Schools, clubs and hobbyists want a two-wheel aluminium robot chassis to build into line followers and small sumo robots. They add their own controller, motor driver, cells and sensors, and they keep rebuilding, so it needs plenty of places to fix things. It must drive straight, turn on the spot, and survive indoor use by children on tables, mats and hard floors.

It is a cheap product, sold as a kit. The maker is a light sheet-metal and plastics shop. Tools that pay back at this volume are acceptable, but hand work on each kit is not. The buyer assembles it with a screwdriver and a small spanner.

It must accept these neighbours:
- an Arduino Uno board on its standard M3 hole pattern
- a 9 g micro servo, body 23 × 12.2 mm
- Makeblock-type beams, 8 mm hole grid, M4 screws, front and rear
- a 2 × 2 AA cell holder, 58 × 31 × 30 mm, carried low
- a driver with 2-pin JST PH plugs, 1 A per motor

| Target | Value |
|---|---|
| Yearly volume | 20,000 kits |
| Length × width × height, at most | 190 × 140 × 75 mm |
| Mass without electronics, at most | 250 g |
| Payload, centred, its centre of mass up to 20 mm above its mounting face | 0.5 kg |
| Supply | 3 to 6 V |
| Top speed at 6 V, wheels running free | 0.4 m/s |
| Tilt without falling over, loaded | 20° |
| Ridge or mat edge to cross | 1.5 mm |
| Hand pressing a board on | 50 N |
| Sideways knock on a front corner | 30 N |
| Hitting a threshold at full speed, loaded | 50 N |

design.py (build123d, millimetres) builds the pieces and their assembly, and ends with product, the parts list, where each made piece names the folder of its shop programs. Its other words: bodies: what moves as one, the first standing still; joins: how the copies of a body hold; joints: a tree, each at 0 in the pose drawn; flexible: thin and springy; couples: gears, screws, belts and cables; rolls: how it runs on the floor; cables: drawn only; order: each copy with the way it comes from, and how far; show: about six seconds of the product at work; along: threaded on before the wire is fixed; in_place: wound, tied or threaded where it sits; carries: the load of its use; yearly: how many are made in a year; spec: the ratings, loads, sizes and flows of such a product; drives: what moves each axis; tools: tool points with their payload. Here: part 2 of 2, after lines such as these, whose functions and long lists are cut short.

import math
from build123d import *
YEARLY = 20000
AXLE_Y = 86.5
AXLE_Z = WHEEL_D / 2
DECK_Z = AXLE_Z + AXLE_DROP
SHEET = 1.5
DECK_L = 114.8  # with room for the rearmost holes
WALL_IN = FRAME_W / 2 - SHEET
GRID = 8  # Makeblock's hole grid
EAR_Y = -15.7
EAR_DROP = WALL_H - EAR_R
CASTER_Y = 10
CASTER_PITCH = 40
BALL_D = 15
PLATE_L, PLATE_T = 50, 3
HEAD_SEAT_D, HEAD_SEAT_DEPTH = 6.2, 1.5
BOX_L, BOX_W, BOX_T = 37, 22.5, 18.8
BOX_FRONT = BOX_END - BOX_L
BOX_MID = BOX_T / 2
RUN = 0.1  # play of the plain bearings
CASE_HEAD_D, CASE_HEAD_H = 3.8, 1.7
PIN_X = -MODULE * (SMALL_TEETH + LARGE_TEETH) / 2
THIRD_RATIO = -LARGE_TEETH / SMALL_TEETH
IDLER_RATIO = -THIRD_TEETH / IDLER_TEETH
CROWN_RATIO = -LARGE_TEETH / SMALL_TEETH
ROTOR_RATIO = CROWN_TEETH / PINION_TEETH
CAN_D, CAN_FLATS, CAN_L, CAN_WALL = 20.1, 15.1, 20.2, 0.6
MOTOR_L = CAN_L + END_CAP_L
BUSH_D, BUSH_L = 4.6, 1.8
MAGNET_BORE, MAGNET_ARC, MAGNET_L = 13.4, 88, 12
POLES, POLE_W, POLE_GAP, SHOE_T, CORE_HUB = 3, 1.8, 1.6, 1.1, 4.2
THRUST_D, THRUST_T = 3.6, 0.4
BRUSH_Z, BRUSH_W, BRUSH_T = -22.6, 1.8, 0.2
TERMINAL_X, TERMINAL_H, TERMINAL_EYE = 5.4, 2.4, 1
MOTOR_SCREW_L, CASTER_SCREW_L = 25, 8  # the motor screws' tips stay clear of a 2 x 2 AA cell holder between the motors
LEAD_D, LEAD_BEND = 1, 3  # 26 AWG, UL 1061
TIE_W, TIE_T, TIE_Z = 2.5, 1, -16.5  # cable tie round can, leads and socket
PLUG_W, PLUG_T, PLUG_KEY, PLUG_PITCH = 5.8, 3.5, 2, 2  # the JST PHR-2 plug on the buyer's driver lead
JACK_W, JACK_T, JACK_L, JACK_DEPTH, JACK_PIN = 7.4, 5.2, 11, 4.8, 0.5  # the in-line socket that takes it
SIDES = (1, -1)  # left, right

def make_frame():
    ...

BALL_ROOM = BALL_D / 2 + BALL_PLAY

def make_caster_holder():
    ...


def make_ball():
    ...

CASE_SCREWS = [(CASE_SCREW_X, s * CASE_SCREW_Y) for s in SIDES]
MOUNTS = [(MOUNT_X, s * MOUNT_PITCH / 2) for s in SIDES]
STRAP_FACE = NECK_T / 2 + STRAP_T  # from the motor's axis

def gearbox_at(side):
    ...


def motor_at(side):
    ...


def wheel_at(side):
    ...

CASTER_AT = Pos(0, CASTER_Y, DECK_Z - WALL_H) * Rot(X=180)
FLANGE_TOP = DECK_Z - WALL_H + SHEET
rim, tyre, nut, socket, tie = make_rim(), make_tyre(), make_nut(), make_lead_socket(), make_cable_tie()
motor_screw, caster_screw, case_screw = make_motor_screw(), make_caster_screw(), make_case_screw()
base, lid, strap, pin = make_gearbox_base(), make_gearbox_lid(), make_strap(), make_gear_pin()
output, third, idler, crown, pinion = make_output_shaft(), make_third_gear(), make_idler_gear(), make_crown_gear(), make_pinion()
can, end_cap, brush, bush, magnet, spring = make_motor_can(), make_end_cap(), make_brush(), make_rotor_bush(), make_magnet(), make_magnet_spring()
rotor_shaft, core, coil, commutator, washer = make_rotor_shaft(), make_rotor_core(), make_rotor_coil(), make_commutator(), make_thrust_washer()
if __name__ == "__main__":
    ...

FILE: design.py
    assembly = Compound(children=[
        Location((0, 0, DECK_Z)) * make_frame(),  # Frame-1
        *[wheel_at(s) * rim for s in SIDES],  # Rim
        *[wheel_at(s) * tyre for s in SIDES],  # Tyre
        CASTER_AT * make_caster_holder(),  # Caster holder-1
        Location((0, CASTER_Y, BALL_D / 2)) * make_ball(),  # Ball-1
        *[CASTER_AT * Pos(s * CASTER_PITCH / 2, 0, PLATE_T - HEAD_SEAT_DEPTH) * caster_screw for s in SIDES],  # Caster screw
        *[Location((s * CASTER_PITCH / 2, CASTER_Y, FLANGE_TOP)) * nut for s in SIDES],  # Caster nut
        *[gearbox_at(s) * Pos(*p, -SHEET) * Rot(X=180) * motor_screw for s in SIDES for p in MOUNTS],  # Motor screw
        *[gearbox_at(s) * Pos(*p, BOX_T) * nut for s in SIDES for p in MOUNTS],  # Motor nut
        *[gearbox_at(s) * base for s in SIDES],  # Gearbox base
        *[gearbox_at(s) * lid for s in SIDES],  # Gearbox lid
        *[gearbox_at(s) * Pos(*p, BOX_T - CASE_HEAD_H) * case_screw for s in SIDES for p in CASE_SCREWS],  # Case screw
        *[gearbox_at(s) * strap for s in SIDES],  # Motor strap
        *[gearbox_at(s) * Pos(PIN_X, 0, BOX_MID) * pin for s in SIDES],  # Gear pin
        *[gearbox_at(s) * output for s in SIDES],  # Output shaft
        *[gearbox_at(s) * Pos(X=PIN_X) * third for s in SIDES],  # Third gear
        *[gearbox_at(s) * idler for s in SIDES],  # Idler gear
        *[gearbox_at(s) * Pos(X=PIN_X) * crown for s in SIDES],  # Crown gear
        *[motor_at(s) * pinion for s in SIDES],  # Pinion
        *[motor_at(s) * can for s in SIDES],  # Motor can
        *[motor_at(s) * end_cap for s in SIDES],  # End cap
        *[motor_at(s) * Pos(Z=BRUSH_Z) * Rot(Y=turn) * brush for s in SIDES for turn in (0, 180)],  # Brush
        *[motor_at(s) * Pos(Z=z) * bush for s in SIDES for z in (-CAN_WALL, THRUST_T - MOTOR_L - BUSH_L)],  # Rotor bush
        *[motor_at(s) * Rot(Z=turn - MAGNET_ARC / 2) * magnet for s in SIDES for turn in (0, 180)],  # Magnet
        *[motor_at(s) * spring for s in SIDES],  # Magnet spring
        *[motor_at(s) * rotor_shaft for s in SIDES],  # Rotor shaft
        *[motor_at(s) * core for s in SIDES],  # Rotor core
        *[motor_at(s) * Rot(Z=k * 360 / POLES) * coil for s in SIDES for k in range(POLES)],  # Rotor coil
        *[motor_at(s) * commutator for s in SIDES],  # Commutator
        *[motor_at(s) * Pos(Z=z) * washer for s in SIDES for z in (-CAN_WALL - THRUST_T, THRUST_T + RUN - MOTOR_L)],  # Thrust washer
        *[motor_at(s) * Pos(Z=TIE_Z) * Rot(Y=turn) * tie for s, turn in zip(SIDES, (180, 0))],  # Cable tie
        *[motor_at(s) * Pos(0, STRAP_FACE, TIE_Z) * socket for s in SIDES],  # Lead socket
    ])

# ---------------------------------------------------------------- product

GEARMOTOR = "TT gear motor with 1:90 gearbox, 3-6 V, 120 rpm, 1 A stalled, shaft on the pip's side only"
STALL_TORQUE = 0.13  # N m at 6 V; a quarter of it may be used for good
GEARMOTOR_PARTS = {  # material, finish, grams
    "Gearbox base": ("ABS", "yellow plastic", 3.3),
    "Gearbox lid": ("ABS", "yellow plastic", 3.4),
    "Case screw": ("steel", "blackened steel", 0.4),
    "Motor strap": ("PVC", "clear", 0.5),
    "Gear pin": ("steel", "steel", 0.4),
    "Output shaft": ("acetal (POM)", "white plastic", 1.6),
    "Third gear": ("acetal (POM)", "white plastic", 0.4),
    "Idler gear": ("acetal (POM)", "white plastic", 0.8),
    "Crown gear": ("acetal (POM)", "white plastic", 0.5),
    "Pinion": ("acetal (POM)", "white plastic", 0.1),
    "Motor can": ("steel", "zinc steel", 6.6),
    "End cap": ("PA6", "black plastic", 0.8),
    "Brush": ("phosphor bronze", "copper", 0.04),
    "Rotor bush": ("sintered bronze", "bronze", 0.2),
    "Magnet": ("ferrite", "dark grey paint", 2),
    "Magnet spring": ("spring steel", "steel", 0.06),
    "Rotor shaft": ("steel", "steel", 0.9),
    "Rotor core": ("electrical steel M400-50A", "steel", 4),  # a stack of laminations
    "Rotor coil": ("copper", "copper", 0.5),  # enamelled wire whose ends go to the commutator
    "Commutator": ("copper", "copper", 0.2),  # three segments on an insulating hub
    "Thrust washer": ("PA6", "white plastic", 0.01),
}
NAMES = {1: "left", -1: "right"}


def copies(piece, side, count=1):
    first = count * SIDES.index(side) + 1
    return [f"{piece}-{first + k}" for k in range(count)]


def one(piece, side):
    return copies(piece, side)[0]


def rotor_copies(side):
    return [c for piece, n in (("Rotor shaft", 1), ("Pinion", 1), ("Rotor core", 1), ("Rotor coil", POLES), ("Commutator", 1), ("Thrust washer", 2)) for c in copies(piece, side, n)]


def gearmotor_copies(side):
    counts = {"Case screw": 2, "Brush": 2, "Rotor bush": 2, "Magnet": 2, "Rotor coil": POLES, "Thrust washer": 2}
    return [c for piece in GEARMOTOR_PARTS for c in copies(piece, side, counts.get(piece, 1))]


def hinge(side, name, y, axis=(1, 0, 0)):
    return {"name": f"{NAMES[side]} {name}", "type": "hinge", "on": "frame", "moves": f"{NAMES[side]} {name}", "at": [side * (WALL_IN - BOX_MID), y, AXLE_Z], "axis": list(axis)}


def mesh(side, follows, drive, ratio, gears):
    return {"follows": f"{NAMES[side]} {follows}", "drive": f"{NAMES[side]} {drive}", "ratio": ratio, "between": [one(g, side) for g in gears]}


def lead(side, pole, colour):
    """From a motor terminal back along the can and under the tie, then round in a loop into the socket; all of it lies below the case's top."""
    can_x, jack_x = WALL_IN - BOX_MID - (CAN_FLATS + LEAD_D) / 2, WALL_IN - BOX_MID - STRAP_FACE - JACK_T / 2
    can_z, jack_z = AXLE_Z + pole * TERMINAL_X, AXLE_Z + pole * PLUG_PITCH / 2
    seat_y = AXLE_Y + BOX_FRONT
    jack_y = seat_y + TIE_Z + JACK_L / 2
    across = Vector(jack_x - can_x, 0, jack_z - can_z).normalized()
    points = [
        ((can_x, seat_y + BRUSH_Z + BRUSH_W / 2, can_z), (0, 1, 0)),
        ((can_x, seat_y + TIE_Z, can_z), (0, 1, 0)),
        ((can_x - LEAD_D, jack_y, can_z + pole * LEAD_D), (0, 1, 0)),
        (((can_x - LEAD_D + jack_x) / 2, jack_y + LEAD_BEND, (can_z + pole * LEAD_D + jack_z) / 2), (across.X, 0, across.Z)),
        ((jack_x, jack_y, jack_z), (0, -1, 0)),
    ]
    return {"d": LEAD_D, "finish": f"{colour} plastic", "through": [["frame", [side * p[0], *p[1:]], [side * w[0], *w[1:]]] for p, w in points]}


product = {
    "name": "Two-wheel aluminium robot chassis",
    "yearly": YEARLY,
    "pieces": {
        "Frame": {"folder": "frame", "material": "aluminium 5052-H32", "finish": "#0a9cb8 anodised aluminium"},
        "Rim": {"folder": "rim", "material": "PP", "finish": "white plastic"},
        "Tyre": {"folder": "tyre", "material": "rubber NR", "finish": "black rubber"},
        "Caster holder": {"folder": "caster_holder", "material": "acetal (POM)", "finish": "white plastic"},
        "Ball": {"bought": "BALL 15", "finish": "chrome"},
        "Caster screw": {"bought": f"ISO7045 M3x{CASTER_SCREW_L}"},
        "Caster nut": {"bought": "ISO4032 M3"},
        "Motor screw": {"bought": f"ISO7045 M3x{MOTOR_SCREW_L}"},
        "Motor nut": {"bought": "ISO4032 M3"},
        "Cable tie": {"bought": "cable tie 2.5 x 100, nylon, 80 N", "material": "PA66", "finish": "white plastic", "grams": 0.3, "flexible": True},
        "Lead socket": {"bought": "JST PH 2-pin keyed in-line socket, 2 A, on 26 AWG leads", "material": "PA66", "finish": "white plastic", "grams": 0.4},
        **{name: {"bought": GEARMOTOR, "material": material, "finish": finish, "grams": grams} for name, (material, finish, grams) in GEARMOTOR_PARTS.items()},
    },
    "bodies": {
        "frame": ["Frame-1"],
        "ball": ["Ball-1"],
        **{f"{NAMES[s]} wheel": [one(p, s) for p in ("Output shaft", "Rim", "Tyre")] for s in SIDES},
        **{f"{NAMES[s]} {gear.lower()}": [one(gear, s)] for s in SIDES for gear in ("Third gear", "Idler gear", "Crown gear")},
        **{f"{NAMES[s]} rotor": rotor_copies(s) for s in SIDES},
    },
    "joins": [
        *[[one("Rim", s), one("Output shaft", s), "press"] for s in SIDES],
        *[[one("Tyre", s), one("Rim", s), "press"] for s in SIDES],
        *[[one("Cable tie", s), one("Motor can", s), "tie"] for s in SIDES],
        *[[one("Cable tie", s), one("Lead socket", s), "tie"] for s in SIDES],
        ["Ball-1", "Caster holder-1", "snap"],
    ],
    "joints": [
        *[hinge(s, name, AXLE_Y + x) for s in SIDES for name, x in (("wheel", 0), ("third gear", PIN_X), ("idler gear", 0), ("crown gear", PIN_X))],
        *[hinge(s, "rotor", AXLE_Y + BOX_FRONT, (0, -s, 0)) for s in SIDES],
        {"name": "ball", "type": "ball", "on": "frame", "moves": "ball", "at": [0, CASTER_Y, BALL_D / 2], "axis": [1, 0, 0]},
    ],
    "couples": [
        *[mesh(s, "third gear", "wheel", THIRD_RATIO, ("Third gear", "Output shaft")) for s in SIDES],
        *[mesh(s, "idler gear", "third gear", IDLER_RATIO, ("Idler gear", "Third gear")) for s in SIDES],
        *[mesh(s, "crown gear", "idler gear", CROWN_RATIO, ("Crown gear", "Idler gear")) for s in SIDES],
        *[mesh(s, "rotor", "crown gear", ROTOR_RATIO, ("Pinion", "Crown gear")) for s in SIDES],
    ],
    "drives": [{"joint": f"{NAMES[s]} wheel", "by": [one("Motor can", s), one("Rotor shaft", s)], "rated": STALL_TORQUE / 4, "peak": STALL_TORQUE, "speed": 720, "brake": False} for s in SIDES],
    "rolls": {"along": [0, -1, 0], "wheels": [[f"{NAMES[s]} wheel", one("Tyre", s)] for s in SIDES] + [["ball.turn", "Ball-1"]]},
    "tools": [{"on": "Frame-1", "at": [0, DECK_L / 2, DECK_Z], "payload_kg": 0.5}],
    "carries": [{"on": ["Frame-1"], "newtons": 5}],
    # Supply: one rail, 3 to 6 V and 2 A at most, from the buyer's four AA cells, fuse, switch and dual H-bridge; the kit has none of them.
    # Left motor: 0.1 A idle, 1 A stalled, from bridge A through Lead socket-1 and a red and a black 26 AWG lead.
    # Right motor: the same from bridge B through Lead socket-2. There is no brake, encoder, sensor or fan; the buyer's switch is the stop.
    # The driver's two plugs come down through the holes in the deck's front corners, and go into the sockets from the front.
    "cables": [lead(s, pole, colour) for s in SIDES for pole, colour in ((1, "red"), (-1, "black"))],
    "order": [
        {"put": ["Frame-1"]},
        *[step for s in SIDES for step in (
            {"group": f"{NAMES[s]} drive", "steps": [
                {"put": gearmotor_copies(s)}, {"put": [one("Lead socket", s)], "from": [-s, 0, 0], "travel": 10}, {"put": [one("Cable tie", s)], "in_place": "tied"}]},
            {"put": [f"@{NAMES[s]} drive"], "path": [[-s * 12, 0, 0], [0, -8, 0], [0, 0, -40]]})],
        *[{"put": copies("Motor screw", s, 2), "from": [s, 0, 0], "travel": MOTOR_SCREW_L + 5} for s in SIDES],
        *[{"put": copies("Motor nut", s, 2), "from": [-s, 0, 0], "travel": 12} for s in SIDES],
        {"put": ["Caster holder-1"], "from": [0, 0, -1], "travel": 20},
        {"put": ["Caster screw-1", "Caster screw-2"], "from": [0, 0, -1], "travel": 20},
        {"put": ["Caster nut-1", "Caster nut-2"], "path": [[0, 0, 6], [0, 14, 0], [0, 0, -30]]},
        {"put": ["Ball-1"], "from": [0, 0, -1], "travel": 20},
        *[step for s in SIDES for step in (
            {"group": f"{NAMES[s]} wheel", "steps": [{"put": [one("Rim", s)]}, {"put": [one("Tyre", s)], "from": [s, 0, 0], "travel": 25}]},
            {"put": [f"@{NAMES[s]} wheel"], "from": [s, 0, 0], "travel": 25})],
    ],
    "show": [
        {"move": {"roll": 210}, "seconds": 2},
        {"move": {"roll": -100}, "seconds": 2.5},
        {"move": {"roll": 0}, "seconds": 1.5},
    ],
    "spec": {
        "size": [None, 170, 65],
        "grams": 200,
        "volts": 6,
        "loads": [  # a hand pressing a board onto the deck, a sideways knock on an ear, and the ball thrown against its rear finger by a threshold, at full speed and payload
            {"on": "Frame-1", "newtons": 50, "way": [0, 0, -1], "at": [0, AXLE_Y - 2 * GRID, DECK_Z]},
            {"on": "Frame-1", "newtons": 30, "way": [1, 0, 0], "at": [WALL_IN, EAR_Y, DECK_Z - EAR_DROP]},
            {"on": "Caster holder-1", "newtons": 50, "way": [0, 1, 0], "at": [0, CASTER_Y + BALL_ROOM, BALL_D / 2]},
        ],
    },
}
